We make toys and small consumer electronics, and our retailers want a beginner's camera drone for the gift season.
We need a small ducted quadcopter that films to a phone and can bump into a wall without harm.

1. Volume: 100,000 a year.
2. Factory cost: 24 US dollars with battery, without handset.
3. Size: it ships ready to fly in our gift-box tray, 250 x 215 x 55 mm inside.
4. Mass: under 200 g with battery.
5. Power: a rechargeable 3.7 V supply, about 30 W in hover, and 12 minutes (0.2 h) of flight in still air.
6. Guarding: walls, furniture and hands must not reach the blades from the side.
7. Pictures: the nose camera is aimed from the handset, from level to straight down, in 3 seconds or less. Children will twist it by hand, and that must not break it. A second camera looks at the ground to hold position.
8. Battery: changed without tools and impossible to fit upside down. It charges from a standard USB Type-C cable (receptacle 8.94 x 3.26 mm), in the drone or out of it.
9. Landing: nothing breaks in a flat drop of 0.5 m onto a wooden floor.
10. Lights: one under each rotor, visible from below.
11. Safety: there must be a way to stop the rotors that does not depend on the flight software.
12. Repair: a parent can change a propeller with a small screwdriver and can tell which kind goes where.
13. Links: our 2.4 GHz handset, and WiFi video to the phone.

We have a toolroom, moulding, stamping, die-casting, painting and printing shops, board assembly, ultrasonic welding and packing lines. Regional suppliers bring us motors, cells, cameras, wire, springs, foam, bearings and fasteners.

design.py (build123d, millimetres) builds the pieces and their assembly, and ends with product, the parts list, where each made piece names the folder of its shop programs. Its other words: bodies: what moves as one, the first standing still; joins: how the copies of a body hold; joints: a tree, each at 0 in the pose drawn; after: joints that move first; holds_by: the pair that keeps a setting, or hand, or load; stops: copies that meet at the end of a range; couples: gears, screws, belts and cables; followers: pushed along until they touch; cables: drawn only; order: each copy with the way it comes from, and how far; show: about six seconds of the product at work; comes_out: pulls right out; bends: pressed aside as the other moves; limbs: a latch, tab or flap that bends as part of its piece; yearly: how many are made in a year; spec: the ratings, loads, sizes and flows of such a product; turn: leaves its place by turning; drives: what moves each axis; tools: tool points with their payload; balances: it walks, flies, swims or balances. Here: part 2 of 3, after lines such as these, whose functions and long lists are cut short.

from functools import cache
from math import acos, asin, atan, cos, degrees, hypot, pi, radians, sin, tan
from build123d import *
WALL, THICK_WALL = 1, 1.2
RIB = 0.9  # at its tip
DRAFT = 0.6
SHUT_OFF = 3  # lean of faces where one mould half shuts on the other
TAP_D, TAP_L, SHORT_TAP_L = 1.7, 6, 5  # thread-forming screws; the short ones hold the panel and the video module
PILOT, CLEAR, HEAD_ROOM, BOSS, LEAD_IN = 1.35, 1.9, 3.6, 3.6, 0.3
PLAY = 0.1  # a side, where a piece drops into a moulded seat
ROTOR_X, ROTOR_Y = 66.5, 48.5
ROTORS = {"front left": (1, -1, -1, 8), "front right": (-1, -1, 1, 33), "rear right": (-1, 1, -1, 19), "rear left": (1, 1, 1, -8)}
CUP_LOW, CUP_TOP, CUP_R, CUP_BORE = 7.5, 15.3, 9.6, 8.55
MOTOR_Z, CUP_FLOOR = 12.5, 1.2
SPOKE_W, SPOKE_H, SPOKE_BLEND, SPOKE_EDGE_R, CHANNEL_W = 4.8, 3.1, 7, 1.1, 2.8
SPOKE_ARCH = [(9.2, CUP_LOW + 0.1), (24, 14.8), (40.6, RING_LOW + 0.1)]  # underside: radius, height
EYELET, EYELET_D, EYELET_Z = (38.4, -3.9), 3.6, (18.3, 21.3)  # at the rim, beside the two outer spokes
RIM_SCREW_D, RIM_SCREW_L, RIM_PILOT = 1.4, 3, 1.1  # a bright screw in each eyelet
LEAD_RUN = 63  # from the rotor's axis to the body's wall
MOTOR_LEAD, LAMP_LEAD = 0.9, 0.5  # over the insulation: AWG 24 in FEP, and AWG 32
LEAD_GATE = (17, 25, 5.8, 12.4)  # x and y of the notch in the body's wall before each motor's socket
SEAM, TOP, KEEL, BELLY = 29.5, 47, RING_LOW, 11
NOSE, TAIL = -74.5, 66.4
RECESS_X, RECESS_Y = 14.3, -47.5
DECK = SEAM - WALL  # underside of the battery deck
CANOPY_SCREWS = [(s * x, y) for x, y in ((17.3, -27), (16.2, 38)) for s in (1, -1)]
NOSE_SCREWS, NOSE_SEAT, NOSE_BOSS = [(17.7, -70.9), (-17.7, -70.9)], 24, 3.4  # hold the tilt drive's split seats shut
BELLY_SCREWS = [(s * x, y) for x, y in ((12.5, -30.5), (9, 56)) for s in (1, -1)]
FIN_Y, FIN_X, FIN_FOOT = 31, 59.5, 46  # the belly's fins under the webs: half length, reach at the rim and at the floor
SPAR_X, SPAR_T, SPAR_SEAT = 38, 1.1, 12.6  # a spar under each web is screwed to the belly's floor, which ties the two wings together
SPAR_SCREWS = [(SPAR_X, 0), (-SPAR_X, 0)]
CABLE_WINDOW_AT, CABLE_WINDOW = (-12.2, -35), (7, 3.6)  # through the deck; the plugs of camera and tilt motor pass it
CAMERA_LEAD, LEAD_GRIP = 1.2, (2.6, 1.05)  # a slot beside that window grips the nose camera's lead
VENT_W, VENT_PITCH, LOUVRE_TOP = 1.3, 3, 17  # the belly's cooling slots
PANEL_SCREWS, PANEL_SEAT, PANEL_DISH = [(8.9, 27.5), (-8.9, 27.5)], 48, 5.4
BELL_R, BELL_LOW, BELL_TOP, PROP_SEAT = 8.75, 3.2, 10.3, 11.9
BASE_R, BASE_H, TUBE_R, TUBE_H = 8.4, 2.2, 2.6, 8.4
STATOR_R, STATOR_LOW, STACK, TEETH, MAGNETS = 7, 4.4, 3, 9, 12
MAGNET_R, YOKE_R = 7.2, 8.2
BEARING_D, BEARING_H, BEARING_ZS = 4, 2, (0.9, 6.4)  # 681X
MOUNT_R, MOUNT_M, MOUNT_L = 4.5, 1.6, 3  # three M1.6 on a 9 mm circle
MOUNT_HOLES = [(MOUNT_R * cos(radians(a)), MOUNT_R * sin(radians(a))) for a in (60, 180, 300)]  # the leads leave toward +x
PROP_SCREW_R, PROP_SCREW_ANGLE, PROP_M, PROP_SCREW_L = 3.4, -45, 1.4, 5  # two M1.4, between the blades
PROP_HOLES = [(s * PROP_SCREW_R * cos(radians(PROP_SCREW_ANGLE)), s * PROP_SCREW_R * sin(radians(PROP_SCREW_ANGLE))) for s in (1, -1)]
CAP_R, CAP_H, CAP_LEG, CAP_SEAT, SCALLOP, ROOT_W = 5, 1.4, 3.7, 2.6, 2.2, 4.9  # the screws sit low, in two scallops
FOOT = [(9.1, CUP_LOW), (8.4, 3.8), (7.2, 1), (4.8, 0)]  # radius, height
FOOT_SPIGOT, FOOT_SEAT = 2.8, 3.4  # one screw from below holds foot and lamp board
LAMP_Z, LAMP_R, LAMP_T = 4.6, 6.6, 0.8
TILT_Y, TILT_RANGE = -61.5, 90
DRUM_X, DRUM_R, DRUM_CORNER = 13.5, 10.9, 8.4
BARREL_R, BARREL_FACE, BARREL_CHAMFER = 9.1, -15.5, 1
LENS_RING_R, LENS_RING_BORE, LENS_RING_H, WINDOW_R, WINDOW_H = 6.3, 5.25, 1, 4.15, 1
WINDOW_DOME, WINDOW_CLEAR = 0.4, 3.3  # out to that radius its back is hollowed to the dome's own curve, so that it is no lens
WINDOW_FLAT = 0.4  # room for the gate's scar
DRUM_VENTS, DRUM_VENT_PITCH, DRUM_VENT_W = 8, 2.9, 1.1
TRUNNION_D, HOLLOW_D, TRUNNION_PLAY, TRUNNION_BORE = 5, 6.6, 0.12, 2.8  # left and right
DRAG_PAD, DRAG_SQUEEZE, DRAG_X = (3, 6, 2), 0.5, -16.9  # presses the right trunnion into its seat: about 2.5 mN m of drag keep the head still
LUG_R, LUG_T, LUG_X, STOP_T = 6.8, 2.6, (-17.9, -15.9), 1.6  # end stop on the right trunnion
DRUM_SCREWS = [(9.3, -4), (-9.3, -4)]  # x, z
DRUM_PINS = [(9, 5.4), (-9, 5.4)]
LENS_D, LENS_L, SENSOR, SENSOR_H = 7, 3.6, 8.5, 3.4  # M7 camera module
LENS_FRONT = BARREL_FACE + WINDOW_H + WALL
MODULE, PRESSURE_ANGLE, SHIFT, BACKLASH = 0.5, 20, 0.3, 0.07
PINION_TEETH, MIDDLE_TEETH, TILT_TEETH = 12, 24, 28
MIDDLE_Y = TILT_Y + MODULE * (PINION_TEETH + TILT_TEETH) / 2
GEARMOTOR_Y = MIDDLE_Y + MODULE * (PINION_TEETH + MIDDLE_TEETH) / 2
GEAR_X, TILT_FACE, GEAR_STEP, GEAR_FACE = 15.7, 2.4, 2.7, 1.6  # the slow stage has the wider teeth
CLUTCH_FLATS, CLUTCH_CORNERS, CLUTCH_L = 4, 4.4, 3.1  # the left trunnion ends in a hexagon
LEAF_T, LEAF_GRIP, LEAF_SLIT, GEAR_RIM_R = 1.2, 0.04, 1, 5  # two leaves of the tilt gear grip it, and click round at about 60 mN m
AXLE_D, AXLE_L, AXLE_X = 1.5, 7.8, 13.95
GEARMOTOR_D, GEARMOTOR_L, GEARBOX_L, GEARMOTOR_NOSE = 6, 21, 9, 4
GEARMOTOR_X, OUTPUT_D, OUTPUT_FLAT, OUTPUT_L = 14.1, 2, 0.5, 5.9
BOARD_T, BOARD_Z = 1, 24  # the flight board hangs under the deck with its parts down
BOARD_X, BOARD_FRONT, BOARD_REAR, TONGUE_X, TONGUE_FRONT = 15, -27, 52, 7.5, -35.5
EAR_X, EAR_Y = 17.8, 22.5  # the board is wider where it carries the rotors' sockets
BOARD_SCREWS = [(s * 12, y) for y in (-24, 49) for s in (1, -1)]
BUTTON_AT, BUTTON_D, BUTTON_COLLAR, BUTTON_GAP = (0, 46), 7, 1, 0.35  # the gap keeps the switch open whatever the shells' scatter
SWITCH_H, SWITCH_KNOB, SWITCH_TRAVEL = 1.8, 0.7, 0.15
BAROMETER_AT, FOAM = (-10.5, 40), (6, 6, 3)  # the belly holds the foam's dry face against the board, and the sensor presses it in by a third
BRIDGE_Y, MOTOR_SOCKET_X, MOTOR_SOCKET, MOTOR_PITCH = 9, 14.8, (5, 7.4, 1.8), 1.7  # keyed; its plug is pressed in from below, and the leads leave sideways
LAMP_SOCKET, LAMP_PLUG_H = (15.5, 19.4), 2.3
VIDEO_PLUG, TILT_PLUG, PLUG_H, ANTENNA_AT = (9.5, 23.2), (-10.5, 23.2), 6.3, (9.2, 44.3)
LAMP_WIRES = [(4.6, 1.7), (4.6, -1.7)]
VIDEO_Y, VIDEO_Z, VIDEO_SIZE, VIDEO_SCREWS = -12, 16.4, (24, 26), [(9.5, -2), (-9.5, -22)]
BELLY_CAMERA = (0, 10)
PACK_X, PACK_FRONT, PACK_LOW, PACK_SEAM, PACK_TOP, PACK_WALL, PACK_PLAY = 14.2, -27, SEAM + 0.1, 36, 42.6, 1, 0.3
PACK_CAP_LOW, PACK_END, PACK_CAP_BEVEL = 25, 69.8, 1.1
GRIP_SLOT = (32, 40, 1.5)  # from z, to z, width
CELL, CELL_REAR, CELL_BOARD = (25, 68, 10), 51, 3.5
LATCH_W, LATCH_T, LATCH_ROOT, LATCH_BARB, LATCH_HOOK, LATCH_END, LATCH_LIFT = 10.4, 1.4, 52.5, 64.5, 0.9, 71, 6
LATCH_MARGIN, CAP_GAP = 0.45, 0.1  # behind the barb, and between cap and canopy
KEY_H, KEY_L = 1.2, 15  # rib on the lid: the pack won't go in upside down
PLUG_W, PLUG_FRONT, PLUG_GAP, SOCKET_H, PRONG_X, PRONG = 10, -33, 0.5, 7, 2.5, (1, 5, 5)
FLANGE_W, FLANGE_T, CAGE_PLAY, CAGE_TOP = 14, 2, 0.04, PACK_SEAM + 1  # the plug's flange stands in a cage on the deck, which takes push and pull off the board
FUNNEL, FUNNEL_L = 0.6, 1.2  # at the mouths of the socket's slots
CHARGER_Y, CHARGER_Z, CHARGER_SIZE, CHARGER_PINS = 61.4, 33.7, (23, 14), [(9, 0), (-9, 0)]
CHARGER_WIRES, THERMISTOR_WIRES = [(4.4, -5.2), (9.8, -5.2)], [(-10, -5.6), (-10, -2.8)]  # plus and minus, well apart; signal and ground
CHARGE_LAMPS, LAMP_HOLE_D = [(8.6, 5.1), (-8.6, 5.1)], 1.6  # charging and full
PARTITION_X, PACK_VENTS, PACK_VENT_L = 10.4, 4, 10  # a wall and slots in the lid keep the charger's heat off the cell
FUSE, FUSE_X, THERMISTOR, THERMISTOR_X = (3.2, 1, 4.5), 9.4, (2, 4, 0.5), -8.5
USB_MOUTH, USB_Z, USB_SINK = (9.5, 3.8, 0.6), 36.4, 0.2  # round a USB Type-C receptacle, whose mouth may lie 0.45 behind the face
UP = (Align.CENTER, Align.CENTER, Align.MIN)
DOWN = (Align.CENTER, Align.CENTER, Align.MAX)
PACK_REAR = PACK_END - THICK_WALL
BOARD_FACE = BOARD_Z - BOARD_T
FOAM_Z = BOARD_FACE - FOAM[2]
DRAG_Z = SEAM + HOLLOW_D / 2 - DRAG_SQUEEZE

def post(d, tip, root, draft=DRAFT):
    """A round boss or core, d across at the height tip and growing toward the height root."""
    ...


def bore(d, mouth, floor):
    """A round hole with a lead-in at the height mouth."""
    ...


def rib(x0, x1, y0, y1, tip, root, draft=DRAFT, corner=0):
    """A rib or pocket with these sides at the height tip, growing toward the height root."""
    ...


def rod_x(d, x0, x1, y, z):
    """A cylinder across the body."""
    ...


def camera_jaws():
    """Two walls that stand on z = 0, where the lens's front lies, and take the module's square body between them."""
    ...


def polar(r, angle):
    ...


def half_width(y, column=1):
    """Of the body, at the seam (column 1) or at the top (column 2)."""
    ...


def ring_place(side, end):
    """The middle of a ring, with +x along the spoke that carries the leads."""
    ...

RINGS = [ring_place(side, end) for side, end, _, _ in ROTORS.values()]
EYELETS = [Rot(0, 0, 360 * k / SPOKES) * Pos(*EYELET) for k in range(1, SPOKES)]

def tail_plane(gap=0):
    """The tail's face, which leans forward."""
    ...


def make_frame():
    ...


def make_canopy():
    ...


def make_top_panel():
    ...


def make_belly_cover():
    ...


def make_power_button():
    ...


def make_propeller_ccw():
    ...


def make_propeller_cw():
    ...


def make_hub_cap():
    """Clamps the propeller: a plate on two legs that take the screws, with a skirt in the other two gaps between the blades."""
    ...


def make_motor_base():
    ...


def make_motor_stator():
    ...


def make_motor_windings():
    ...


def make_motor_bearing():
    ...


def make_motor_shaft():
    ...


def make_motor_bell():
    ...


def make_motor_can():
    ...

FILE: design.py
def make_motor_magnets():
    with BuildPart() as magnets:
        with BuildSketch(Plane.XY.offset(STATOR_LOW - 0.5)):
            Circle(YOKE_R)
            Circle(MAGNET_R, mode=Mode.SUBTRACT)
            with PolarLocations(MAGNET_R, MAGNETS):
                Rectangle(1.6, 0.6, mode=Mode.SUBTRACT)
        extrude(amount=STACK + 1)
    return magnets.part


@cache
def make_foot():
    """Landing foot; the lamp shines through it."""
    inside, top = CUP_BORE - THICK_WALL, CUP_LOW + FOOT_SPIGOT
    with BuildPart() as foot:
        with BuildSketch(Plane.XZ):
            with BuildLine():
                inner = [(inside, CUP_LOW), *((r - 1.15 * k, z + 1.15 * m) for (r, z), k, m in zip(FOOT[1:], (1.2, 0.8, 0.1), (0.2, 0.65, 1)))]
                Spline(*FOOT)
                Spline(*inner)
                Polyline(FOOT[-1], (0, 0), (0, inner[-1][1]), inner[-1])
                Polyline(FOOT[0], (CUP_BORE - PLAY, CUP_LOW), (CUP_BORE - PLAY - 0.03, top - 0.4), (CUP_BORE - PLAY - LEAD_IN, top), (inside + 0.05, top), inner[0])
            make_face()
        revolve(axis=Axis.Z)
        add(post(HEAD_ROOM + 2 * THICK_WALL, LAMP_Z, THICK_WALL / 2))  # the screw's well, which carries the lamp board
        add(post(HEAD_ROOM, FOOT_SEAT, 0), mode=Mode.SUBTRACT)
        add(post(CLEAR, FOOT_SEAT, LAMP_Z, 0), mode=Mode.SUBTRACT)
        with PolarLocations(0, 2):  # one notch for the leads, the other for the cup's key
            add(rib(inside - 1, CUP_R, -CHANNEL_W / 2, CHANNEL_W / 2, CUP_LOW, top, SHUT_OFF), mode=Mode.SUBTRACT)
    return foot.part


# ---------------------------------------------------------------- camera head; its halves are built along y, the way they leave the mould

def along_y(solid):
    """Turns a shape built along z so that its z is the head's y, and its y the head's -z."""
    return solid.rotate(Axis.X, -90)


@cache
def drum_half(way, inset=0):
    """The drum ahead of its axis (way -1) or behind it (+1); with an inset, the room inside."""
    r, lean = DRUM_R - inset, (DRUM_R - inset) * tan(radians(1.5))
    with BuildPart() as drum:
        with BuildSketch(Plane.YZ) as side:
            Polygon((0, r), (way * r, r - lean), (way * r, lean - r), (0, -r), align=None)
            fillet(side.vertices().filter_by(lambda v: abs(v.X) > 1), DRUM_CORNER - inset)
        extrude(amount=DRUM_X, both=True)
        add(along_y(rib(inset - DRUM_X, DRUM_X - inset, -2 * r, 2 * r, 0, way * (r + 1), -1)), mode=Mode.INTERSECT)
    return drum.part


def clutch_end():
    """The hexagon on the left trunnion, with blunt corners and a lead-in."""
    with BuildPart() as end:
        with BuildSketch(Plane.YZ.offset(GEAR_X)):
            RegularPolygon(CLUTCH_FLATS / 2, 6, major_radius=False, rotation=30)
        extrude(amount=CLUTCH_L)
        with BuildSketch(Plane.XY):
            tip, r = GEAR_X + CLUTCH_L, CLUTCH_CORNERS / 2
            Polygon((GEAR_X, 0), (tip, 0), (tip, r - 0.6), (tip - 0.6, r), (GEAR_X, r), align=None)
        revolve(axis=Axis.X, mode=Mode.INTERSECT)
    return end.part


def trunnions(way):
    """The hollow right trunnion is shared by both halves; the driven left one belongs to the front."""
    keep = Keep.TOP if way > 0 else Keep.BOTTOM
    with BuildPart() as right:
        add(rod_x(HOLLOW_D, LUG_X[0], 0.5 - DRUM_X, 0, 0))
        add(rod_x(HOLLOW_D + 1.6, 0.15 - RECESS_X, 0.5 - DRUM_X, 0, 0))  # thrust collar
        split(bisect_by=Plane.ZX, keep=keep)
    with BuildPart() as left:
        add(rod_x(TRUNNION_D, DRUM_X + 0.05, GEAR_X, 0, 0))
        add(clutch_end())
        add(rod_x(TRUNNION_D + 1.6, DRUM_X + 0.05, RECESS_X - 0.15, 0, 0))
        add(rod_x(TRUNNION_D + 1.6, DRUM_X - 0.5, DRUM_X + 0.05, 0, 0).split(Plane.ZX, Keep.BOTTOM))
    return [right.part] if way > 0 else [right.part, left.part]


@cache
def make_camera_front():
    face, inner = BARREL_FACE, BARREL_FACE + WINDOW_H + WALL
    with BuildPart() as front:
        add(along_y(post(2 * BARREL_R - 0.2, face, -3, 1)))
        chamfer(front.edges().group_by(Axis.Y)[0], BARREL_CHAMFER)
        add(drum_half(-1))
        add(trunnions(-1))
        with BuildPart(mode=Mode.SUBTRACT):
            add(drum_half(-1, THICK_WALL))
            add(along_y(post(2 * (BARREL_R - WALL) - 0.3, inner, -3, 1)))
            add(along_y(post(LENS_D + 2.3, inner + 2.8, inner - 0.5)), mode=Mode.SUBTRACT)
            add([along_y(Pos(0, 0, inner) * Rot(0, 0, 90) * jaw) for jaw in camera_jaws()], mode=Mode.SUBTRACT)
            add(along_y(bore(LENS_D + 2 * PLAY, inner + 2.8, inner)))  # the lens's seat
            with Locations(*[(x, 0, z) for x, z in DRUM_SCREWS]):
                add(along_y(post(BOSS, 0, -DRUM_R)), mode=Mode.SUBTRACT)
            with Locations(*[(x, 0, z) for x, z in DRUM_PINS]):
                add(along_y(post(BOSS - 0.2, 0, -DRUM_R)), mode=Mode.SUBTRACT)
        with Locations(*[(x, 0, z) for x, z in DRUM_SCREWS]):
            add(along_y(bore(PILOT, 0, -6)), mode=Mode.SUBTRACT)
        with Locations(*[(x, 0, z) for x, z in DRUM_PINS]):
            add(along_y(bore(PILOT + 0.15, 0, -4)), mode=Mode.SUBTRACT)
        with BuildSketch(Plane.XZ.offset(-face)):
            Circle(LENS_RING_R + PLAY)
            Circle(LENS_RING_BORE - PLAY, mode=Mode.SUBTRACT)
            Circle(WINDOW_R + PLAY)
        extrude(amount=-WINDOW_H, mode=Mode.SUBTRACT)
        add(along_y(post(LENS_D - 2, inner, face + WINDOW_H, 35)), mode=Mode.SUBTRACT)
        with Locations(((LENS_RING_R + LENS_RING_BORE) / 2, 0, 0)):  # takes the ring's gate scar
            add(along_y(post(1.1, inner, face + WINDOW_H, 0)), mode=Mode.SUBTRACT)
        add(rod_x(TRUNNION_BORE, LUG_X[0], 2 - DRUM_X, 0, 0), mode=Mode.SUBTRACT)  # for the cable
    return front.part


@cache
def make_camera_back():
    with BuildPart() as back:
        add(drum_half(1))
        add(trunnions(1))
        with Locations((LUG_X[0], 0, 0)):
            Box(LUG_X[1] - LUG_X[0], LUG_T, LUG_R, align=(Align.MIN, Align.MIN, Align.MAX))
        with BuildPart(mode=Mode.SUBTRACT):
            add(drum_half(1, THICK_WALL))
            with Locations(*[(x, 0, z) for x, z in DRUM_SCREWS]):
                add(along_y(post(HEAD_ROOM + 2.8, 0, DRUM_R)), mode=Mode.SUBTRACT)
            with Locations(*[(x, 0, z) for x, z in DRUM_PINS]):
                add(along_y(post(2.2, 0, DRUM_R)), mode=Mode.SUBTRACT)
        with Locations(*[(x, 0, z) for x, z in DRUM_SCREWS]):
            add(along_y(post(HEAD_ROOM, WALL, DRUM_R + 1)), mode=Mode.SUBTRACT)
            add(along_y(post(CLEAR, 0, WALL, 0)), mode=Mode.SUBTRACT)
        with Locations(*[(x, 0, z) for x, z in DRUM_PINS]):
            add(along_y(post(PILOT - 0.15, -1.8, 0, 2.5)))
        with Locations((0, 0, DRUM_R - 1)), GridLocations(DRUM_VENT_PITCH, 0, DRUM_VENTS, 1):
            add(along_y(rib(-DRUM_VENT_W / 2, DRUM_VENT_W / 2, -2, 2, 4.4, DRUM_R + 1, 1)), mode=Mode.SUBTRACT)
        add(rod_x(TRUNNION_BORE, LUG_X[0], 2 - DRUM_X, 0, 0), mode=Mode.SUBTRACT)
    return back.part


def make_lens_ring():
    with BuildPart() as ring:
        with BuildSketch():
            Circle(LENS_RING_R)
            Circle(LENS_RING_BORE, mode=Mode.SUBTRACT)
        extrude(amount=LENS_RING_H + 0.1)
    return ring.part


def make_lens_window():
    dome = (WINDOW_R ** 2 + WINDOW_DOME ** 2) / (2 * WINDOW_DOME)
    hollow = dome * (1 - cos(asin(WINDOW_CLEAR / dome)))
    with BuildPart() as window:
        with BuildSketch(Plane.XZ):
            with BuildLine():
                Polyline((WINDOW_R, WINDOW_H), (WINDOW_R, 0), (WINDOW_CLEAR, 0))
                TangentArc((0, hollow), (WINDOW_CLEAR, 0), tangent=(1, 0))
                Line((0, hollow), (0, WINDOW_H + WINDOW_DOME))
                TangentArc((0, WINDOW_H + WINDOW_DOME), (WINDOW_R, WINDOW_H), tangent=(1, 0))
            make_face()
        revolve(axis=Axis.Z)
        split(bisect_by=Plane.ZX.offset(WINDOW_FLAT - WINDOW_R), keep=Keep.TOP)
    return window.part


def make_camera_module():
    """The lens's front is z = 0; it looks along +z."""
    with BuildPart() as module:
        Cylinder(LENS_D / 2, LENS_L, align=DOWN)
        chamfer(module.edges().group_by(Axis.Z)[-1], 0.3)
        with Locations((0, 0, -LENS_L)):
            Box(SENSOR, SENSOR, SENSOR_H, align=DOWN)
        add(post(2, -0.6, 0, 45), mode=Mode.SUBTRACT)
    return module.part


# ---------------------------------------------------------------- tilt drive

def gear_outline(teeth, shift, z=0, phase=0):
    """Involute teeth; the first one points along +x, turned on by phase."""
    pitch, angle = MODULE * teeth / 2, radians(PRESSURE_ANGLE)
    base, tip, root = pitch * cos(angle), pitch + MODULE * (1 + shift), pitch - MODULE * (1.25 - shift)

    def flank(r, tooth, side):
        roll = acos(min(1, base / r))
        half = (pi / 2 + 2 * shift * tan(angle) - BACKLASH / MODULE) / teeth + tan(angle) - angle - tan(roll) + roll
        return polar(r, phase + 360 * tooth / teeth + side * degrees(half))

    start = max(base, root + 0.1)
    with BuildSketch(Plane.XY.offset(z)) as outline:
        with BuildLine():
            for k in range(teeth):
                for side in (-1, 1):
                    ThreePointArc(*(flank(r, k, side) for r in (start, (start + tip) / 2, tip)))
                Line(flank(tip, k, -1), flank(tip, k, 1))
                Polyline(flank(start, k, 1), flank(root, k, 1), flank(root, k + 1, -1), flank(start, k + 1, -1))
        make_face()
    return outline.sketch


def output_outline(grow=0):
    with BuildSketch() as outline:
        Circle(OUTPUT_D / 2 + grow)
        with Locations((0, OUTPUT_D / 2 - OUTPUT_FLAT + grow)):
            Rectangle(OUTPUT_D, OUTPUT_D, align=(Align.CENTER, Align.MIN), mode=Mode.SUBTRACT)
    return outline.sketch


@cache
def make_pinion():
    with BuildPart() as pinion:
        extrude(gear_outline(PINION_TEETH, SHIFT, GEAR_STEP - 0.1, 180 / PINION_TEETH), GEAR_FACE + 0.2)
        Cylinder(2.1, GEAR_STEP, align=UP)
        extrude(output_outline(-0.03), GEAR_STEP + GEAR_FACE + 0.1, mode=Mode.SUBTRACT)
        add(bore(OUTPUT_D - 0.1, 0, 0.4), mode=Mode.SUBTRACT)
    return pinion.part


@cache
def make_middle_gear():
    with BuildPart() as gear:
        extrude(gear_outline(PINION_TEETH, SHIFT, 0, 180 / PINION_TEETH), GEAR_STEP)
        extrude(gear_outline(MIDDLE_TEETH, -SHIFT, GEAR_STEP), GEAR_FACE)
        add(bore(AXLE_D - 0.05, 0, GEAR_STEP + GEAR_FACE), mode=Mode.SUBTRACT)
    return gear.part


@cache
def make_tilt_gear():
    """A slip clutch: two leaves across the rim grip flats of the trunnion's hexagon, and two lands between them centre it by its corners."""
    inner = CLUTCH_FLATS / 2 - LEAF_GRIP
    with BuildPart() as gear:
        extrude(gear_outline(TILT_TEETH, -SHIFT), TILT_FACE)
        with BuildSketch() as windows:
            Circle(GEAR_RIM_R)
            with Locations(*[(s * (inner + LEAF_T / 2), 0) for s in (1, -1)]):
                Rectangle(LEAF_T, 2 * GEAR_RIM_R, mode=Mode.SUBTRACT)
            Rectangle(2 * (inner - LEAF_SLIT), 2 * GEAR_RIM_R, mode=Mode.SUBTRACT)
            fillet(windows.vertices().filter_by(lambda v: abs(v.X) > 0.5 and abs(v.Y) > 1), 0.35)
            with BuildSketch():
                Circle(CLUTCH_CORNERS / 2 - 0.015)
                Rectangle(2 * inner - LEAF_SLIT, 2 * GEAR_RIM_R, mode=Mode.INTERSECT)
        extrude(windows.sketch, TILT_FACE, mode=Mode.SUBTRACT)
    return gear.part


def foam_pad(length, width, thickness):
    with BuildPart() as pad:
        with BuildSketch():
            RectangleRounded(length, width, 1)
        extrude(amount=thickness)
    return pad.part


def make_drag_pad():
    return foam_pad(*DRAG_PAD)


def make_gear_axle():
    with BuildPart() as axle:
        Cylinder(AXLE_D / 2, AXLE_L, align=UP)
        chamfer(axle.edges().filter_by(GeomType.CIRCLE), 0.15)
    return axle.part


def make_gearmotor_case():
    with BuildPart() as case:
        with BuildSketch():
            RectangleRounded(GEARMOTOR_D, GEARMOTOR_D, 0.8)
        extrude(amount=-GEARBOX_L)
        add(post(GEARMOTOR_D - 0.02, -GEARBOX_L, -GEARMOTOR_L, 0))
        Cylinder(GEARMOTOR_NOSE / 2, 1.5, align=UP)
        add(post(OUTPUT_D + 0.06, -2, 1.5, 0), mode=Mode.SUBTRACT)
    return case.part


def make_gearmotor_output():
    with BuildPart() as shaft:
        add(post(OUTPUT_D, -1.95, GEAR_X - GEARMOTOR_X, 0))
        extrude(output_outline(), OUTPUT_L)
    return shaft.part


# ---------------------------------------------------------------- boards and electric parts

def make_flight_board():
    """Parts on +z. It hangs upside down, so that its +x is the drone's right."""
    with BuildPart() as board:
        with BuildSketch() as outline:
            side = [(TONGUE_X, TONGUE_FRONT), (TONGUE_X, BOARD_FRONT), (BOARD_X, BOARD_FRONT), (BOARD_X, -EAR_Y), (EAR_X, -EAR_Y), (EAR_X, EAR_Y), (BOARD_X, EAR_Y), (BOARD_X, BOARD_REAR)]
            Polygon(*side, *[(-x, y) for x, y in reversed(side)], align=None)
            fillet(outline.vertices(), 1)
            with Locations(*BOARD_SCREWS):
                Circle(CLEAR / 2, mode=Mode.SUBTRACT)
            with Locations(*CANOPY_SCREWS[2:]):  # notches: the canopy's rear screws come out with the board in place
                Circle(HEAD_ROOM / 2 + 0.2, mode=Mode.SUBTRACT)
        extrude(amount=BOARD_T)
    return board.part


def make_lamp_board():
    with BuildPart() as board:
        Cylinder(LAMP_R, LAMP_T, align=UP)
        Hole(CLEAR / 2)
    return board.part


def make_charge_board():
    with BuildPart() as board:
        with BuildSketch():
            RectangleRounded(*CHARGER_SIZE, 1)
            with Locations(*CHARGER_PINS):
                Circle(CLEAR / 2, mode=Mode.SUBTRACT)
        extrude(amount=BOARD_T)
    return board.part


def make_video_module():
    with BuildPart() as module:
        with BuildSketch():
            RectangleRounded(*VIDEO_SIZE, 1)
            with Locations(*[(x, y - VIDEO_Y) for x, y in VIDEO_SCREWS]):
                Circle(CLEAR / 2, mode=Mode.SUBTRACT)
        extrude(amount=BOARD_T)
        Box(14, 16, 2, align=DOWN)  # screening can
        with Locations((0, 10.5, BOARD_T), (0, -10.5, BOARD_T)):
            Box(5.5, 3.5, 1.2, align=UP)  # sockets of the two cameras
        with Locations((9.5, -4, BOARD_T)):
            Box(4, 6, 1.6, align=UP)  # socket for supply and serial line
    return module.part


def make_switch_case():
    with BuildPart() as case:
        Box(4.2, 3.2, SWITCH_H, align=UP)
        add(post(2.46, SWITCH_H - 0.5 - SWITCH_TRAVEL, SWITCH_H, 0), mode=Mode.SUBTRACT)
    return case.part


def make_switch_knob():
    with BuildPart() as knob:
        add(post(2.4, SWITCH_H - 0.5, SWITCH_H + SWITCH_KNOB, 0))
    return knob.part


def make_barometer_foam():
    return foam_pad(*FOAM)


def make_battery_plug():
    top = PACK_SEAM + SOCKET_H / 2
    with BuildPart() as plug:
        add(rib(-PLUG_W / 2, PLUG_W / 2, PLUG_FRONT, PACK_FRONT - PLUG_GAP, BOARD_Z, top, 0, 0.5))
        with BuildPart() as flange:
            add(rib(-FLANGE_W / 2, FLANGE_W / 2, PLUG_FRONT, PLUG_FRONT + FLANGE_T, BOARD_Z, top, 0))
            chamfer(flange.edges().group_by(Axis.Z)[-1], 0.5)
        with BuildPart() as blades:
            with Locations(*[(s * PRONG_X, PACK_FRONT - PLUG_GAP, PACK_SEAM) for s in (1, -1)]):
                Box(*PRONG, align=(Align.CENTER, Align.MIN, Align.CENTER))
            chamfer(blades.edges().group_by(Axis.Y)[-1], LEAD_IN)
    return plug.part


def make_battery_socket():
    rear = CELL_REAR - CELL[1] - CELL_BOARD
    with BuildPart() as socket:
        with Locations((0, PACK_FRONT, PACK_SEAM)):
            Box(PLUG_W, rear - PACK_FRONT, SOCKET_H, align=(Align.CENTER, Align.MIN, Align.CENTER))
            with Locations((0, PACK_WALL + 0.1, 0)):
                Box(PLUG_W + 4, 1, SOCKET_H + 2, align=(Align.CENTER, Align.MIN, Align.CENTER))  # flange
            with Locations((PRONG_X, 0, 0), (-PRONG_X, 0, 0)):
                Box(PRONG[0] + 0.06, PRONG[1] + 0.4, PRONG[2] + 0.4, align=(Align.CENTER, Align.MIN, Align.CENTER), mode=Mode.SUBTRACT)
        for s in (1, -1):
            for y, wider, higher in ((PACK_FRONT, 2 * FUNNEL, FUNNEL), (PACK_FRONT + FUNNEL_L, 0, 0)):
                with BuildSketch(Plane.XZ.offset(-y)), Locations((s * PRONG_X, PACK_SEAM)):
                    Rectangle(PRONG[0] + 0.06 + wider, PRONG[2] + 0.4 + higher)
            loft(mode=Mode.SUBTRACT)
    return socket.part


def make_cell():
    """Its underside is z = 0 and its rear end y = 0."""
    with BuildPart() as cell:
        Box(*CELL, align=(Align.CENTER, Align.MAX, Align.MIN))
        fillet(cell.edges().filter_by(Axis.Y), 2.5)
    return cell.part


def make_cell_protection():
    with BuildPart() as board:
        with Locations((0, -CELL[1], CELL[2] / 2)):
            Box(CELL[0] - 2, CELL_BOARD, CELL[2] - 2, align=(Align.CENTER, Align.MAX, Align.CENTER))
    return board.part


def make_cell_thermistor():
    """Taped on the end of the cell that lies next to the charger."""
    with BuildPart() as bead, Locations((THERMISTOR_X, -1, CELL[2])):
        Box(*THERMISTOR, align=(Align.CENTER, Align.MAX, Align.MIN))
    return bead.part


def make_charge_fuse():
    """On the protection board, ahead of the thin charging lead."""
    with BuildPart() as fuse, Locations((FUSE_X, -CELL[1] - CELL_BOARD, CELL[2] / 2)):
        Box(*FUSE, align=(Align.CENTER, Align.MAX, Align.CENTER))
    return fuse.part


# ---------------------------------------------------------------- battery case

def socket_notch(face):
    """The socket's way through the front of a half of the case."""
    deep = SOCKET_H / 2 + PLAY
    return rib(-PLUG_W / 2 - PLAY, PLUG_W / 2 + PLAY, PACK_FRONT - 1, PACK_FRONT + 2, PACK_SEAM + (deep if face > PACK_SEAM else -deep), PACK_SEAM, SHUT_OFF)


def case_half(face):
    """A shallow box from the pack's seam to the height face, open at the tail."""
    floor = face + (PACK_WALL if face < PACK_SEAM else -PACK_WALL)
    with BuildPart() as half:
        add(rib(-PACK_X, PACK_X, PACK_FRONT, PACK_REAR + 5, PACK_SEAM, face, -DRAFT, 2))
        chamfer(half.edges().filter_by_position(Axis.Z, face - 0.01, face + 0.01), 0.5)
        add(rib(PACK_WALL - PACK_X, PACK_X - PACK_WALL, PACK_FRONT + PACK_WALL, PACK_REAR + 8, PACK_SEAM, floor, -DRAFT, 1), mode=Mode.SUBTRACT)
        split(bisect_by=Plane.ZX.offset(PACK_REAR), keep=Keep.BOTTOM)
        add(socket_notch(face), mode=Mode.SUBTRACT)
        add(rib(-PARTITION_X, PARTITION_X, CELL_REAR + 0.4, CELL_REAR + 0.4 + RIB, PACK_SEAM + (0.1 if face > PACK_SEAM else -0.1), floor))
    return half.part


CHARGER_POSTS = [(x, CHARGER_Y + y) for x, y in CHARGER_PINS]


@cache
def make_battery_tray():
    floor = PACK_LOW + PACK_WALL
    with BuildPart() as tray:
        add(case_half(PACK_LOW))
        with BuildSketch(Plane.XY.offset(PACK_LOW)), Locations(*[(s * (LATCH_W + 1) / 2, LATCH_ROOT) for s in (1, -1)]):
            Rectangle(1, LATCH_END - LATCH_ROOT, align=(Align.CENTER, Align.MIN))  # frees the latch
        extrude(amount=PACK_WALL, mode=Mode.SUBTRACT)
        with BuildSketch(Plane.YZ):  # barb with its lead-in, and the thumb tab
            Polygon((LATCH_BARB - 2.6, PACK_LOW), (LATCH_BARB - 0.5, PACK_LOW - LATCH_HOOK), (LATCH_BARB, PACK_LOW - LATCH_HOOK), (LATCH_BARB, PACK_LOW),
                    (LATCH_END, PACK_LOW), (LATCH_END, PACK_LOW + LATCH_T), (LATCH_ROOT - 0.5, PACK_LOW + LATCH_T), (LATCH_ROOT - 0.5, PACK_LOW), align=None)
        extrude(amount=LATCH_W / 2, both=True)
        with Locations(*CHARGER_POSTS):
            add(post(2.8, CHARGER_Z, floor))
            add(post(CLEAR - 0.25, CHARGER_Z + BOARD_T + 1.2, CHARGER_Z, 1.5))
        for s in (1, -1):
            behind = PACK_FRONT + PACK_WALL + 1.3
            add(rib(s * (PLUG_W / 2 + 0.3), s * (PACK_X - 0.6), behind, behind + RIB, PACK_SEAM, floor))  # takes the push on the socket's flange off the cell
            for y in (PACK_FRONT + 5, CELL_REAR + 0.5):  # tongues that locate the lid
                add(rib(s * (PACK_X - PACK_WALL - 0.05 - RIB), s * (PACK_X - PACK_WALL - 0.05), y, y + 2, PACK_SEAM + 1.5, PACK_SEAM))
                add(rib(s * (PACK_X - PACK_WALL - 0.07 - RIB), s * (PACK_X - 0.6), y - 0.02, y + 2.02, PACK_SEAM, floor))
    return tray.part


@cache
def make_battery_lid():
    with BuildPart() as lid:
        add(case_half(PACK_TOP))
        add(rib(-RIB / 2, RIB / 2, PACK_FRONT + 2, PACK_FRONT + 2 + KEY_L, PACK_TOP + KEY_H, PACK_TOP, SHUT_OFF))
        with Locations(*CHARGER_POSTS):  # hold the charge board down
            add(post(BOSS + 0.1, CHARGER_Z + BOARD_T + 0.05, PACK_TOP - PACK_WALL))
            add(post(CLEAR, CHARGER_Z + BOARD_T + 0.05, PACK_TOP - PACK_WALL - 1, 0), mode=Mode.SUBTRACT)
        with BuildSketch(Plane.XY.offset(PACK_TOP)), Locations((0, CHARGER_Y - 2)), GridLocations(VENT_PITCH, 0, PACK_VENTS, 1):
            SlotOverall(PACK_VENT_L, VENT_W, rotation=90)
        extrude(amount=-PACK_WALL, mode=Mode.SUBTRACT)
    return lid.part


def cap_section(y, inset):
    with BuildSketch(Plane.XZ.offset(-y)) as section:
        foot, shoulder, top, low = half_width(TAIL) - inset, half_width(TAIL, 2) - inset, TOP - inset, PACK_CAP_LOW + inset
        with BuildLine():
            for s in (1, -1):
                ThreePointArc((s * foot, low), (s * (foot - 0.2 * (foot - shoulder)), (low + top) / 2), (s * shoulder, top))
            Line((shoulder, top), (-shoulder, top))
            Line((foot, low), (-foot, low))
        make_face()
        fillet(section.vertices(), 2.4 - inset)
    return section.sketch


@cache
def make_battery_cap():
    low, high, width = GRIP_SLOT
    with BuildPart() as cap:
        loft([cap_section(TAIL - 2, -0.05), cap_section(PACK_END - PACK_CAP_BEVEL, 0.1), cap_section(PACK_END, PACK_CAP_BEVEL)], ruled=True)
        loft([cap_section(TAIL - 2, THICK_WALL - 0.05), cap_section(PACK_REAR - 0.4, THICK_WALL + 0.1), cap_section(PACK_REAR, THICK_WALL + 0.4)], ruled=True, mode=Mode.SUBTRACT)
        split(bisect_by=tail_plane(CAP_GAP), keep=Keep.TOP)
        with Locations((0, TAIL, (low + high) / 2)):  # finger-nail slots in both sides
            Box(3 * PACK_X, 2 * width, high - low, mode=Mode.SUBTRACT)
        for z in (PACK_LOW - 0.1 - THICK_WALL, PACK_TOP + 0.1):  # ribs that locate the case
            with Locations(*[(s * (PACK_X - 5), PACK_REAR, z) for s in (1, -1)]):
                Box(5, 1.5, THICK_WALL, align=(Align.CENTER, Align.MAX, Align.MIN))
        with BuildSketch(Plane.XZ.offset(-PACK_END)):
            with Locations((0, USB_Z)):
                RectangleRounded(*USB_MOUTH)
            with Locations(*[(x, CHARGER_Z + BOARD_T + LAMP_HOLE_D / 2) for x, _ in CHARGE_LAMPS]):
                Circle(LAMP_HOLE_D / 2)
            with Locations((0, PACK_LOW - 0.3)):
                Rectangle(LATCH_W + 0.8, LATCH_T + 2.1, align=(Align.CENTER, Align.MIN))  # its top edge keeps the latch from being overbent
        extrude(amount=THICK_WALL, mode=Mode.SUBTRACT)
    return cap.part


# ---------------------------------------------------------------- screws

def screw(d, length, head, high, point):
    """A pan head screw with a cross recess; its head bears on z = 0."""
    with BuildPart() as part:
        Cylinder(head / 2, high, align=UP)
        fillet(part.edges().group_by(Axis.Z)[-1], high * 0.4)
        with Locations((0, 0, high)), PolarLocations(0, 2, 0, 180):
            Box(head * 0.55, head * 0.14, high * 0.55, align=DOWN, mode=Mode.SUBTRACT)
        add(post(d, 0, point - length, 0))
        add(post(0.4 * d, -length, point - length, degrees(atan(0.3 * d / point))))
    return part.part


def make_shell_screw():
    return screw(TAP_D, TAP_L, 3.2, 1.4, 1.3)


def make_short_screw():
    return screw(TAP_D, SHORT_TAP_L, 3.2, 1.4, 1.3)


def make_rim_screw():
    return screw(RIM_SCREW_D, RIM_SCREW_L, 2.7, 1.15, 1.1)


def make_motor_screw():
    return screw(MOUNT_M, MOUNT_L, 3.2, 1.3, 0.2)


def make_propeller_screw():
    return screw(PROP_M, PROP_SCREW_L, 2, 0.5, 0.2)


# ---------------------------------------------------------------- places

FLIP = Rot(0, 180, 0)
MOTORS = [ring * Pos(0, 0, MOTOR_Z) for ring in RINGS]
BELLS = [Pos(side * ROTOR_X, end * ROTOR_Y, MOTOR_Z) * Rot(0, 0, angle) for side, end, _, angle in ROTORS.values()]
PROPELLERS = [bell * Pos(0, 0, PROP_SEAT) for bell in BELLS]
RIM_SCREWS = [(side * p.X, p.Y) for side in (1, -1) for end in (-1, 1) for p in ((ring_place(1, end) * eyelet).position for eyelet in EYELETS)]

HEAD = Pos(0, TILT_Y, SEAM)
FORWARD, BACKWARD = Rot(90, 0, 0), Rot(-90, 0, 0)
CELL_PLACE = Pos(0, CELL_REAR, PACK_LOW + PACK_WALL)


def across(x, y):
    """On an axis of the tilt drive."""
    return Location(Plane.YZ.offset(x)) * Pos(y, SEAM)


if __name__ == "__main__":
    frame, canopy, top_panel, belly_cover, power_button, foot = make_frame(), make_canopy(), make_top_panel(), make_belly_cover(), make_power_button(), make_foot()
    propeller_cw, propeller_ccw, hub_cap = make_propeller_cw(), make_propeller_ccw(), make_hub_cap()
    motor_base, motor_stator, motor_windings, motor_bearing = make_motor_base(), make_motor_stator(), make_motor_windings(), make_motor_bearing()
    motor_shaft, motor_bell, motor_can, motor_magnets = make_motor_shaft(), make_motor_bell(), make_motor_can(), make_motor_magnets()
    camera_front, camera_back, lens_ring, lens_window, camera_module = make_camera_front(), make_camera_back(), make_lens_ring(), make_lens_window(), make_camera_module()
    pinion, middle_gear, tilt_gear, gear_axle = make_pinion(), make_middle_gear(), make_tilt_gear(), make_gear_axle()
    gearmotor_case, gearmotor_output = make_gearmotor_case(), make_gearmotor_output()
    flight_board, lamp_board, charge_board, video_module = make_flight_board(), make_lamp_board(), make_charge_board(), make_video_module()
    switch_case, switch_knob, barometer_foam = make_switch_case(), make_switch_knob(), make_barometer_foam()
    battery_plug, battery_socket, cell, cell_protection = make_battery_plug(), make_battery_socket(), make_cell(), make_cell_protection()
    battery_tray, battery_lid, battery_cap = make_battery_tray(), make_battery_lid(), make_battery_cap()
    drag_pad, cell_thermistor, charge_fuse, rim_screw = make_drag_pad(), make_cell_thermistor(), make_charge_fuse(), make_rim_screw()
    shell_screw, short_screw, motor_screw, propeller_screw = make_shell_screw(), make_short_screw(), make_motor_screw(), make_propeller_screw()
    assembly = Compound(children=[
        Location() * frame,  # Frame-1
        Location() * canopy,  # Canopy-1
        Location() * top_panel,  # Top panel-1
        Location() * belly_cover,  # Belly cover-1
        *[ring * foot for ring in RINGS],  # Foot
        *[ring * Pos(0, 0, LAMP_Z + LAMP_T) * Rot(180, 0, 0) * lamp_board for ring in RINGS],  # Lamp board
        *[place * motor_base for place in MOTORS],  # Motor base
        *[place * motor_stator for place in MOTORS],  # Motor stator
        *[place * motor_windings for place in MOTORS],  # Motor windings
        *[place * Pos(0, 0, z) * motor_bearing for place in MOTORS for z in BEARING_ZS],  # Motor bearing
        *[place * motor_shaft for place in BELLS],  # Motor shaft
        *[place * motor_bell for place in BELLS],  # Motor bell
        *[place * motor_can for place in BELLS],  # Motor can
        *[place * motor_magnets for place in BELLS],  # Motor magnets
        *[place * Pos(x, y, -CUP_FLOOR) * FLIP * motor_screw for place in MOTORS for x, y in MOUNT_HOLES],  # Motor screw
        *[place * propeller_cw for place in PROPELLERS[0::2]],  # Propeller CW
        *[place * propeller_ccw for place in PROPELLERS[1::2]],  # Propeller CCW
        *[place * hub_cap for place in PROPELLERS],  # Hub cap
        *[place * Pos(x, y, CAP_SEAT) * propeller_screw for place in PROPELLERS for x, y in PROP_HOLES],  # Propeller screw
        HEAD * camera_front,  # Camera front-1
        HEAD * camera_back,  # Camera back-1
        HEAD * Pos(0, BARREL_FACE + LENS_RING_H, 0) * FORWARD * lens_ring,  # Lens ring-1
        HEAD * Pos(0, BARREL_FACE + WINDOW_H, 0) * FORWARD * lens_window,  # Lens window-1
        HEAD * Pos(0, LENS_FRONT, 0) * FORWARD * camera_module,  # Camera module-1
        Pos(*BELLY_CAMERA, BELLY + WALL) * FLIP * camera_module,  # Camera module-2
        across(GEAR_X, TILT_Y) * tilt_gear,  # Tilt gear-1
        across(GEAR_X, MIDDLE_Y) * middle_gear,  # Middle gear-1
        across(AXLE_X, MIDDLE_Y) * gear_axle,  # Gear axle-1
        across(GEAR_X, GEARMOTOR_Y) * pinion,  # Pinion-1
        across(GEARMOTOR_X, GEARMOTOR_Y) * gearmotor_case,  # Tilt gearmotor-1
        across(GEARMOTOR_X, GEARMOTOR_Y) * gearmotor_output,  # Tilt gearmotor output-1
        Pos(DRAG_X, TILT_Y, DRAG_Z) * drag_pad,  # Drag pad-1
        Pos(0, 0, BOARD_Z) * FLIP * flight_board,  # Flight board-1
        Pos(*BAROMETER_AT, FOAM_Z) * barometer_foam,  # Barometer foam-1
        Pos(*BUTTON_AT, BOARD_FACE) * FLIP * switch_case,  # Power switch-1
        Pos(*BUTTON_AT, BOARD_FACE) * FLIP * switch_knob,  # Power switch knob-1
        Pos(*BUTTON_AT) * power_button,  # Power button-1
        Pos(0, VIDEO_Y, VIDEO_Z) * video_module,  # Video module-1
        Location() * battery_plug,  # Battery plug-1
        Location() * battery_socket,  # Battery socket-1
        Location() * battery_tray,  # Battery tray-1
        Location() * battery_lid,  # Battery lid-1
        Location() * battery_cap,  # Battery cap-1
        CELL_PLACE * cell,  # Cell-1
        CELL_PLACE * cell_protection,  # Cell protection-1
        CELL_PLACE * cell_thermistor,  # Cell thermistor-1
        CELL_PLACE * charge_fuse,  # Charge fuse-1
        Pos(0, CHARGER_Y, CHARGER_Z) * charge_board,  # Charge board-1
        *[Pos(x, y, PANEL_SEAT) * short_screw for x, y in PANEL_SCREWS],  # Short screw
        *[Pos(x, y, VIDEO_Z + BOARD_T) * short_screw for x, y in VIDEO_SCREWS],  # Short screw
        *[Pos(x, y, DECK) * FLIP * shell_screw for x, y in CANOPY_SCREWS],  # Shell screw
        *[Pos(x, y, BOARD_FACE) * FLIP * shell_screw for x, y in BOARD_SCREWS],  # Shell screw
        *[Pos(x, y, KEEL) * FLIP * shell_screw for x, y in BELLY_SCREWS],  # Shell screw
        *[ring * Pos(0, 0, FOOT_SEAT) * FLIP * shell_screw for ring in RINGS],  # Shell screw
        *[HEAD * Pos(x, WALL, z) * BACKWARD * shell_screw for x, z in DRUM_SCREWS],  # Shell screw
        *[Pos(x, y, NOSE_SEAT) * FLIP * shell_screw for x, y in NOSE_SCREWS],  # Shell screw
        *[Pos(x, y, SPAR_SEAT) * FLIP * shell_screw for x, y in SPAR_SCREWS],  # Shell screw
        *[Pos(x, y, EYELET_Z[1]) * rim_screw for x, y in RIM_SCREWS],  # Rim screw
    ])


# ---------------------------------------------------------------- product

def copies(name, numbers):
    return [f"{name}-{n}" for n in numbers]


def point(place, x, y, z):
    return [round(v, 2) for v in (place * Pos(x, y, z)).position]


def way(place, x, y, z):
    return [round(v, 3) for v in (place * Pos(x, y, z)).position - place.position]


def thread(male, d, pitch, x, y, z0, z1):
    return {"male": male, "d": d, "pitch": pitch, "from": [x, y, z0], "to": [x, y, z1]}


def stator_parts(n):
    return [f"Motor base-{n}", f"Motor stator-{n}", f"Motor windings-{n}", *copies("Motor bearing", (2 * n - 1, 2 * n))]


def bell_parts(n):
    return [f"Motor {part}-{n}" for part in ("bell", "can", "magnets", "shaft")]


def cable(d, finish, *run, head=()):
    """Points and directions on the frame, after those on the camera's head."""
    return {"d": d, "finish": finish, "through": [[body, list(p), list(v)] for body, points in (("camera", head), ("frame", run)) for p, v in points]}


def spoke_lead(ring, d, finish, start, offset, lift, *finish_run):
    """From a motor or its lamp along the spoke's channel and between the web's ribs, and then on to its plug."""
    (r0, z0), (r1, z1), (r2, z2) = [(r, z + lift) for r, z in SPOKE_ARCH]
    run = [*start, ((r0 + 3, offset, z0 + 1.35), (1, 0, 0.65)), ((r1, offset, z1), (1, 0, 0.37)), ((r2, offset, z2 - 0.1), (1, 0, 0.1)), ((LEAD_RUN - 10, offset, KEEL + lift), (1, 0, 0))]
    return cable(d, finish, *[(point(ring, *p), way(ring, *v)) for p, v in run], *finish_run)


def rotor_leads(rotor):
    """The lamp's leads lie in the channel's root; the motor's are pressed in under them, between the pinch ribs. Each set ends in a keyed plug."""
    side, end = rotor[:2]
    ring, leads = ring_place(side, end), []
    for k, colour in zip((-1, 0, 1), ("red", "black", "white")):
        y, pin, z = MOTOR_LEAD * k, end * BRIDGE_Y - side * k * MOTOR_PITCH, BOARD_FACE - MOTOR_SOCKET[2] / 2
        start = [((4.2, y, MOTOR_Z + STATOR_LOW - 1.2), (0.2, 0, -1)), ((5.1, y, MOTOR_Z - 1), (0.25, 0, -1)), ((8.9, y, CUP_LOW + 0.8), (1, 0, 0.05))]
        leads.append(spoke_lead(ring, MOTOR_LEAD, f"{colour} plastic", start, y, 0.8, ((side * (EAR_X + 1), pin, z), (-side, 0, 0)), ((side * (EAR_X - 1), pin, z), (-side, 0, 0))))
    for (x, y), k, colour in zip(LAMP_WIRES, (-1, 1), ("red", "black")):
        start = [((x, -y, LAMP_Z + LAMP_T), ABOVE), ((6, -y * 0.9, CUP_LOW + 1.6), (1, -0.5 * k, 0.5)), ((8.6, 0.4 * k, CUP_LOW + 1.6), (1, 0, 0))]
        across_x, along_y, low = side * LAMP_SOCKET[0], end * LAMP_SOCKET[1], BOARD_FACE - LAMP_PLUG_H - 3
        leads.append(spoke_lead(ring, LAMP_LEAD, f"{colour} pvc", start, 0.4 * k, 1.6, ((side * (EAR_X + 3.5), end * (LEAD_GATE[3] - 1) - 0.3 * side * k, KEEL + 1), (-side, 0, -0.5)),
                                ((across_x + 0.3 * k * end, along_y - 4 * end, low), (0, end, 0)), ((across_x, along_y + 0.4 * side * k, BOARD_FACE - LAMP_PLUG_H / 2), ABOVE)))
    return leads


def to_socket(x, at):
    """The last bend of a lead, up into a socket of the flight board."""
    return ((x, at[1] - 4.5, BOARD_FACE - PLUG_H - 0.6), (0, 1, 0)), ((x, at[1], BOARD_FACE - PLUG_H / 3), ABOVE)


def body_leads():
    """The deck grips the nose camera's lead. Below it, that lead and the video module's each have a loop of 45 mm, so that the belly cover can be
    held aside to plug them. The video antenna is glued into the right fin; the receiver's hangs free."""
    (right, window), floor = CABLE_WINDOW_AT, BELLY + WALL + 0.4
    sockets, cheek, grip = VIDEO_Z + BOARD_T + 0.6, LUG_X[0] - 2.2, right - CABLE_WINDOW[0] / 2 - LEAD_GRIP[0] + 0.8
    nose_camera = cable(CAMERA_LEAD, "black pvc", ((LUG_X[0] + 1.5, TILT_Y, SEAM), (-1, 0, 0)), ((cheek, TILT_Y + 3.6, SEAM), (0, 1, 0)), ((cheek + 0.8, RECESS_Y, SEAM + 2), (0.1, 1, 0.4)),
                        ((grip - 0.3, window - 4, SEAM + 4.5), (0.1, 1, 0)), ((grip, window, SEAM - 0.5), BELOW), ((grip + 0.3, window + 0.5, KEEL + 2), (0, 0.2, -1)),
                        ((grip + 0.4, window + 7, floor + 4), (0, 1, -0.2)), ((grip - 4, -18, floor + 2), (-1, 1, 0)), ((-24, -9, floor + 1), (0.3, 1, 0)), ((-18.5, -5.5, floor + 0.6), (1, 0, 0)),
                        ((-14, -11, floor + 0.6), (0, -1, 0)), ((-13.8, -22, floor + 1), (0, -1, 0)), ((-9.8, -26.2, floor + 2.3), (1, -0.35, 0.3)), ((-4.2, -28.6, sockets - 1.2), (1, -0.1, 0.4)),
                        ((0, VIDEO_Y - 12.2, sockets), (0, 1, 0)),
                        head=[((0, TILT_Y + LENS_FRONT + LENS_L + SENSOR_H, SEAM), (0, 1, 0)), ((-6, TILT_Y, SEAM), (-1, 0, 0)), ((2 - DRUM_X, TILT_Y, SEAM), (-1, 0, 0))])
    belly_camera = cable(CAMERA_LEAD, "black pvc", ((0, BELLY_CAMERA[1] - SENSOR / 2, sockets), (0, -1, 0)), ((0, VIDEO_Y + 12.2, sockets), (0, -1, 0)))
    tilt = [cable(0.6, f"{colour} pvc", ((GEARMOTOR_X - GEARMOTOR_L, GEARMOTOR_Y + 1.5 * k, SEAM + 1), (-1, 0, 0)), ((right + 1.6 + 0.4 * k, window - 2.8, SEAM + 2), (0, 1, 0)),
                  ((right + 2.4 + 0.4 * k, window, SEAM - 0.5), BELOW), ((right + 3.6 + 0.4 * k, BOARD_FRONT - 2, BOARD_FACE - 2), (0, 1, -0.3)), ((right + 3.6 + 0.4 * k, 0, BOARD_FACE - 2.6), (0, 1, 0)),
                  *to_socket(TILT_PLUG[0] + 0.5 * k, TILT_PLUG)) for k, colour in ((-1, "red"), (1, "blue"))]
    video = [cable(0.6, f"{colour} pvc", ((VIDEO_PLUG[0] + 0.9 * k, VIDEO_Y - 1, sockets + 0.3), (0, 1, 0)), ((VIDEO_SIZE[0] / 2 + 2.5 + 0.6 * k, VIDEO_Y + 6 - 0.6 * k, sockets), (1, 0.3, -0.4)),
                   ((SPAR_X - 12 + 0.6 * k, -7.5 - 0.6 * k, floor + 1.5), (1, 0.3, 0)), ((SPAR_X - 7 + 0.7 * k, 0, floor + 0.5), (0, 1, 0)), ((SPAR_X - 11 + 0.5 * k, 9 + 0.5 * k, floor + 1), (-1, 0.5, 0)),
                   ((VIDEO_PLUG[0] + 5 + 0.3 * k, 12 + 0.8 * k, floor + 2), (-1, 0.5, 0)), *to_socket(VIDEO_PLUG[0] + k, VIDEO_PLUG))
             for k, colour in zip((-1.5, -0.5, 0.5, 1.5), ("red", "black", "white", "yellow"))]
    x, y = ANTENNA_AT
    antennas = [cable(0.8, "black pvc", ((x, y, BOARD_FACE), BELOW), ((x + 3, y - 6, floor + 0.1), (0.1, -1, 0)), ((x + 3.5, y - 24, floor), (0, -1, 0))),
                cable(0.8, "grey pvc", ((-VIDEO_SIZE[0] / 2, VIDEO_Y + 10, VIDEO_Z + 0.5), (-1, 0.2, 0)), ((-VIDEO_SIZE[0], 3, floor + 0.1), (-1, 0.3, 0)), ((4 - FIN_FOOT, 6, floor), (-1, 0.1, 0)))]
    return [nose_camera, belly_camera, *tilt, *video, *antennas]


def charge_leads():
    """From the cell's protection board and its fuse to the charge board, along an upper corner, so that the cell has room to swell; and the thermistor's pair."""
    front, side, top, board = CELL_REAR - CELL[1], CELL[0] / 2, PACK_LOW + PACK_WALL + CELL[2], CHARGER_Z + BOARD_T
    starts = [([FUSE_X, front - CELL_BOARD - FUSE[1], top - (CELL[2] - FUSE[2]) / 2], [0, -0.3, 1]), ([side - 1.2, front - 3, top - 1], [0.2, 0.8, 1])]
    runs = [[start, ([run_x, front + 1, top + 0.4], [0, 1, 0]), ([run_x, CELL_REAR + 1, top + 0.4], [0, 1, 0]), ([x, CHARGER_Y + y, board], BELOW)]
            for start, run_x, (x, y) in zip(starts, (side - 1.2, side - 0.3), CHARGER_WIRES)]
    runs += [[([THERMISTOR_X - 0.4 * k, CELL_REAR - 3, top + 0.3], [-1, 0.5, 0]), ([-PARTITION_X - 0.7 - 0.6 * k, CELL_REAR + 1, top + 0.3], [0, 1, 0]), ([x, CHARGER_Y + y, board], BELOW)]
             for k, (x, y) in enumerate(THERMISTOR_WIRES)]
    return [{"d": d, "finish": f"{colour} pvc", "through": [["battery", p, v] for p, v in run]}
            for run, (d, colour) in zip(runs, ((0.7, "red"), (0.7, "black"), (0.4, "yellow"), (0.4, "white")))]


FOUR = range(1, 5)
PROPELLER_COPIES = ["Propeller CW-1", "Propeller CCW-1", "Propeller CW-2", "Propeller CCW-2"]
MOTOR = "brushless outrunner motor 1403, 6500 KV, 3.7 V, 5 A, sensorless, shaft 1.5"
GEARMOTOR = "coreless planetary gear motor 6 x 21, 3 V, 700:1, 45 rpm, with suppression capacitor"
SWITCH = "tactile switch 4.2 x 3.2 x 2.5, surface mount, 1.6 N"
BATTERY = "lithium polymer pouch cell 102568, 3.7 V, 1.8 Ah, 15 C, with protection board and thermistor"
GREY, BLACK = "#4a4d54 plastic", "#1b1c1e plastic"
PACK = ["Battery tray-1", "Battery lid-1", "Battery cap-1", "Battery socket-1", "Cell-1", "Cell protection-1", "Cell thermistor-1", "Charge fuse-1", "Charge board-1"]
BELOW, ABOVE = [0, 0, -1], [0, 0, 1]

product = {
    "name": "S156 ducted quadcopter camera drone",
    "yearly": 100000,
    "balances": True,
    "pieces": {
        "Frame": {"folder": "frame", "material": "ABS", "finish": GREY},
        "Canopy": {"folder": "canopy", "material": "ABS", "finish": GREY},
        "Top panel": {"folder": "top_panel", "material": "ABS", "finish": BLACK},
        "Belly cover": {"folder": "belly_cover", "material": "ABS", "finish": GREY},
        "Power button": {"folder": "power_button", "material": "ABS", "finish": BLACK},
        "Foot": {"folder": "foot", "material": "PC", "finish": "#6d7076 plastic"},  # smoked, so that the lamp shines through
        "Propeller CW": {"folder": "propeller_cw", "material": "PA6", "finish": "#b9b7ae plastic"},
        "Propeller CCW": {"folder": "propeller_ccw", "material": "PA6", "finish": "#b9b7ae plastic"},
        "Hub cap": {"folder": "hub_cap", "material": "PA6-GF30", "finish": BLACK},
        "Camera front": {"folder": "camera_front", "material": "ABS", "finish": BLACK},
        "Camera back": {"folder": "camera_back", "material": "ABS", "finish": BLACK},
        "Lens ring": {"folder": "lens_ring", "material": "ABS", "finish": "#e8825a plastic"},
        "Lens window": {"folder": "lens_window", "material": "acrylic", "finish": "clear"},
        "Pinion": {"folder": "pinion", "material": "acetal (POM)", "finish": "white plastic"},
        "Middle gear": {"folder": "middle_gear", "material": "PA6", "finish": "white plastic"},
        "Tilt gear": {"folder": "tilt_gear", "material": "acetal (POM)", "finish": "white plastic"},
        "Battery tray": {"folder": "battery_tray", "material": "ABS", "finish": GREY},
        "Battery lid": {"folder": "battery_lid", "material": "ABS", "finish": GREY},
        "Battery cap": {"folder": "battery_cap", "material": "ABS", "finish": GREY},
        "Flight board": {"folder": "flight_board", "material": "FR4", "finish": "green"},
        "Lamp board": {"folder": "lamp_board", "material": "FR4", "finish": "white"},
        "Charge board": {"folder": "charge_board", "material": "FR4", "finish": "green"},
        "Barometer foam": {"folder": "barometer_foam", "material": "foam", "finish": "black foam"},  # open-cell polyurethane
        "Drag pad": {"folder": "drag_pad", "material": "foam", "finish": "black foam"},  # dense microcellular polyurethane, 0.1 MPa at a quarter's squeeze
        "Motor base": {"bought": MOTOR, "material": "aluminium 6061-T6", "finish": "black anodised", "grams": 0.9, "threads": [thread(False, MOUNT_M, 0.35, x, y, 0, BASE_H) for x, y in MOUNT_HOLES]},
        "Motor stator": {"bought": MOTOR, "material": "electrical steel", "finish": "steel", "grams": 1.2},
        "Motor windings": {"bought": MOTOR, "material": "copper", "finish": "copper", "grams": 0.9},
        "Motor bearing": {"bought": MOTOR, "material": "bearing steel 100Cr6", "finish": "steel", "grams": 0.1},
        "Motor shaft": {"bought": MOTOR, "material": "stainless steel 420", "finish": "steel", "grams": 0.2},
        "Motor bell": {"bought": MOTOR, "material": "aluminium 6061-T6", "finish": "black anodised", "grams": 0.6,
                       "threads": [thread(False, PROP_M, 0.3, x, y, PROP_SEAT, BELL_TOP - 1.1) for x, y in PROP_HOLES]},
        "Motor can": {"bought": MOTOR, "material": "steel, nickel plated", "finish": "nickel", "grams": 1.2},
        "Motor magnets": {"bought": MOTOR, "material": "neodymium", "finish": "nickel", "grams": 1},
        "Tilt gearmotor": {"bought": GEARMOTOR, "material": "steel and plastic", "finish": "nickel", "grams": 1.6},
        "Tilt gearmotor output": {"bought": GEARMOTOR, "material": "steel", "finish": "steel", "grams": 0.1},
        "Gear axle": {"bought": f"needle roller {AXLE_D} x {AXLE_L}, DIN 5402", "material": "bearing steel 100Cr6", "finish": "steel", "grams": 0.11},
        "Camera module": {"bought": "camera module, M7 lens, 1080p, 2.8 V, with lead", "material": "plastic and glass", "finish": BLACK, "grams": 0.8},
        "Video module": {"bought": "WiFi video and optical flow module for two cameras, 3.7 V, 1.2 W", "material": "FR4", "finish": "#1c3f8f plastic", "grams": 3},
        "Power switch": {"bought": SWITCH, "material": "plastic and steel", "finish": "steel", "grams": 0.05},
        "Power switch knob": {"bought": SWITCH, "material": "plastic", "finish": BLACK, "grams": 0.01},
        "Battery plug": {"bought": "battery connector plug, 2 blades 1 x 5, 30 A, board mount with flange", "material": "nylon and brass", "finish": BLACK, "grams": 1.5},
        "Battery socket": {"bought": "battery connector socket for 2 blades 1 x 5, 30 A", "material": "nylon and brass", "finish": BLACK, "grams": 0.9},
        "Cell": {"bought": BATTERY, "material": "foil pouch, lithium polymer", "finish": "silver foil", "grams": 33},
        "Cell protection": {"bought": BATTERY, "material": "circuit board under polyimide tape", "finish": "yellow tape", "grams": 0.8},
        "Cell thermistor": {"bought": BATTERY, "material": "film thermistor 10k, B 3950", "finish": "yellow tape", "grams": 0.02},
        "Charge fuse": {"bought": "resettable fuse 1812, 0.75 A hold, 1.5 A trip, 13 V", "material": "polymer and tinned copper", "finish": "tin", "grams": 0.03},
        "Rim screw": {"bought": f"TAPPING {RIM_SCREW_D}x{RIM_SCREW_L}", "finish": "nickel"},
        "Shell screw": {"bought": f"TAPPING {TAP_D}x{TAP_L}", "finish": "blackened steel"},
        "Short screw": {"bought": f"TAPPING {TAP_D}x{SHORT_TAP_L}", "finish": "blackened steel"},
        "Motor screw": {"bought": "pan head screw M1.6 x 3, cross recess, with locking patch", "material": "steel", "finish": "blackened steel", "grams": 0.11,
                        "threads": [thread(True, MOUNT_M, 0.35, 0, 0, 0, -MOUNT_L)]},
        "Propeller screw": {"bought": "pan head screw M1.4 x 5, cross recess, head 2, with locking patch", "material": "steel", "finish": "blackened steel", "grams": 0.07,
                            "threads": [thread(True, PROP_M, 0.3, 0, 0, 0, -PROP_SCREW_L)]},
    },
    "bodies": {
        "frame": ["Frame-1"],
        **{f"{name} rotor": [*bell_parts(n), PROPELLER_COPIES[n - 1], f"Hub cap-{n}", *copies("Propeller screw", (2 * n - 1, 2 * n))] for n, name in enumerate(ROTORS, 1)},
        "camera": ["Camera front-1", "Camera back-1", "Lens ring-1", "Lens window-1", "Camera module-1", "Tilt gear-1", *copies("Shell screw", (17, 18))],
        "middle gear": ["Middle gear-1", "Gear axle-1"],
        "pinion": ["Pinion-1", "Tilt gearmotor output-1"],
        "button": ["Power button-1"],
        "switch knob": ["Power switch knob-1"],
        "battery": PACK,
    },
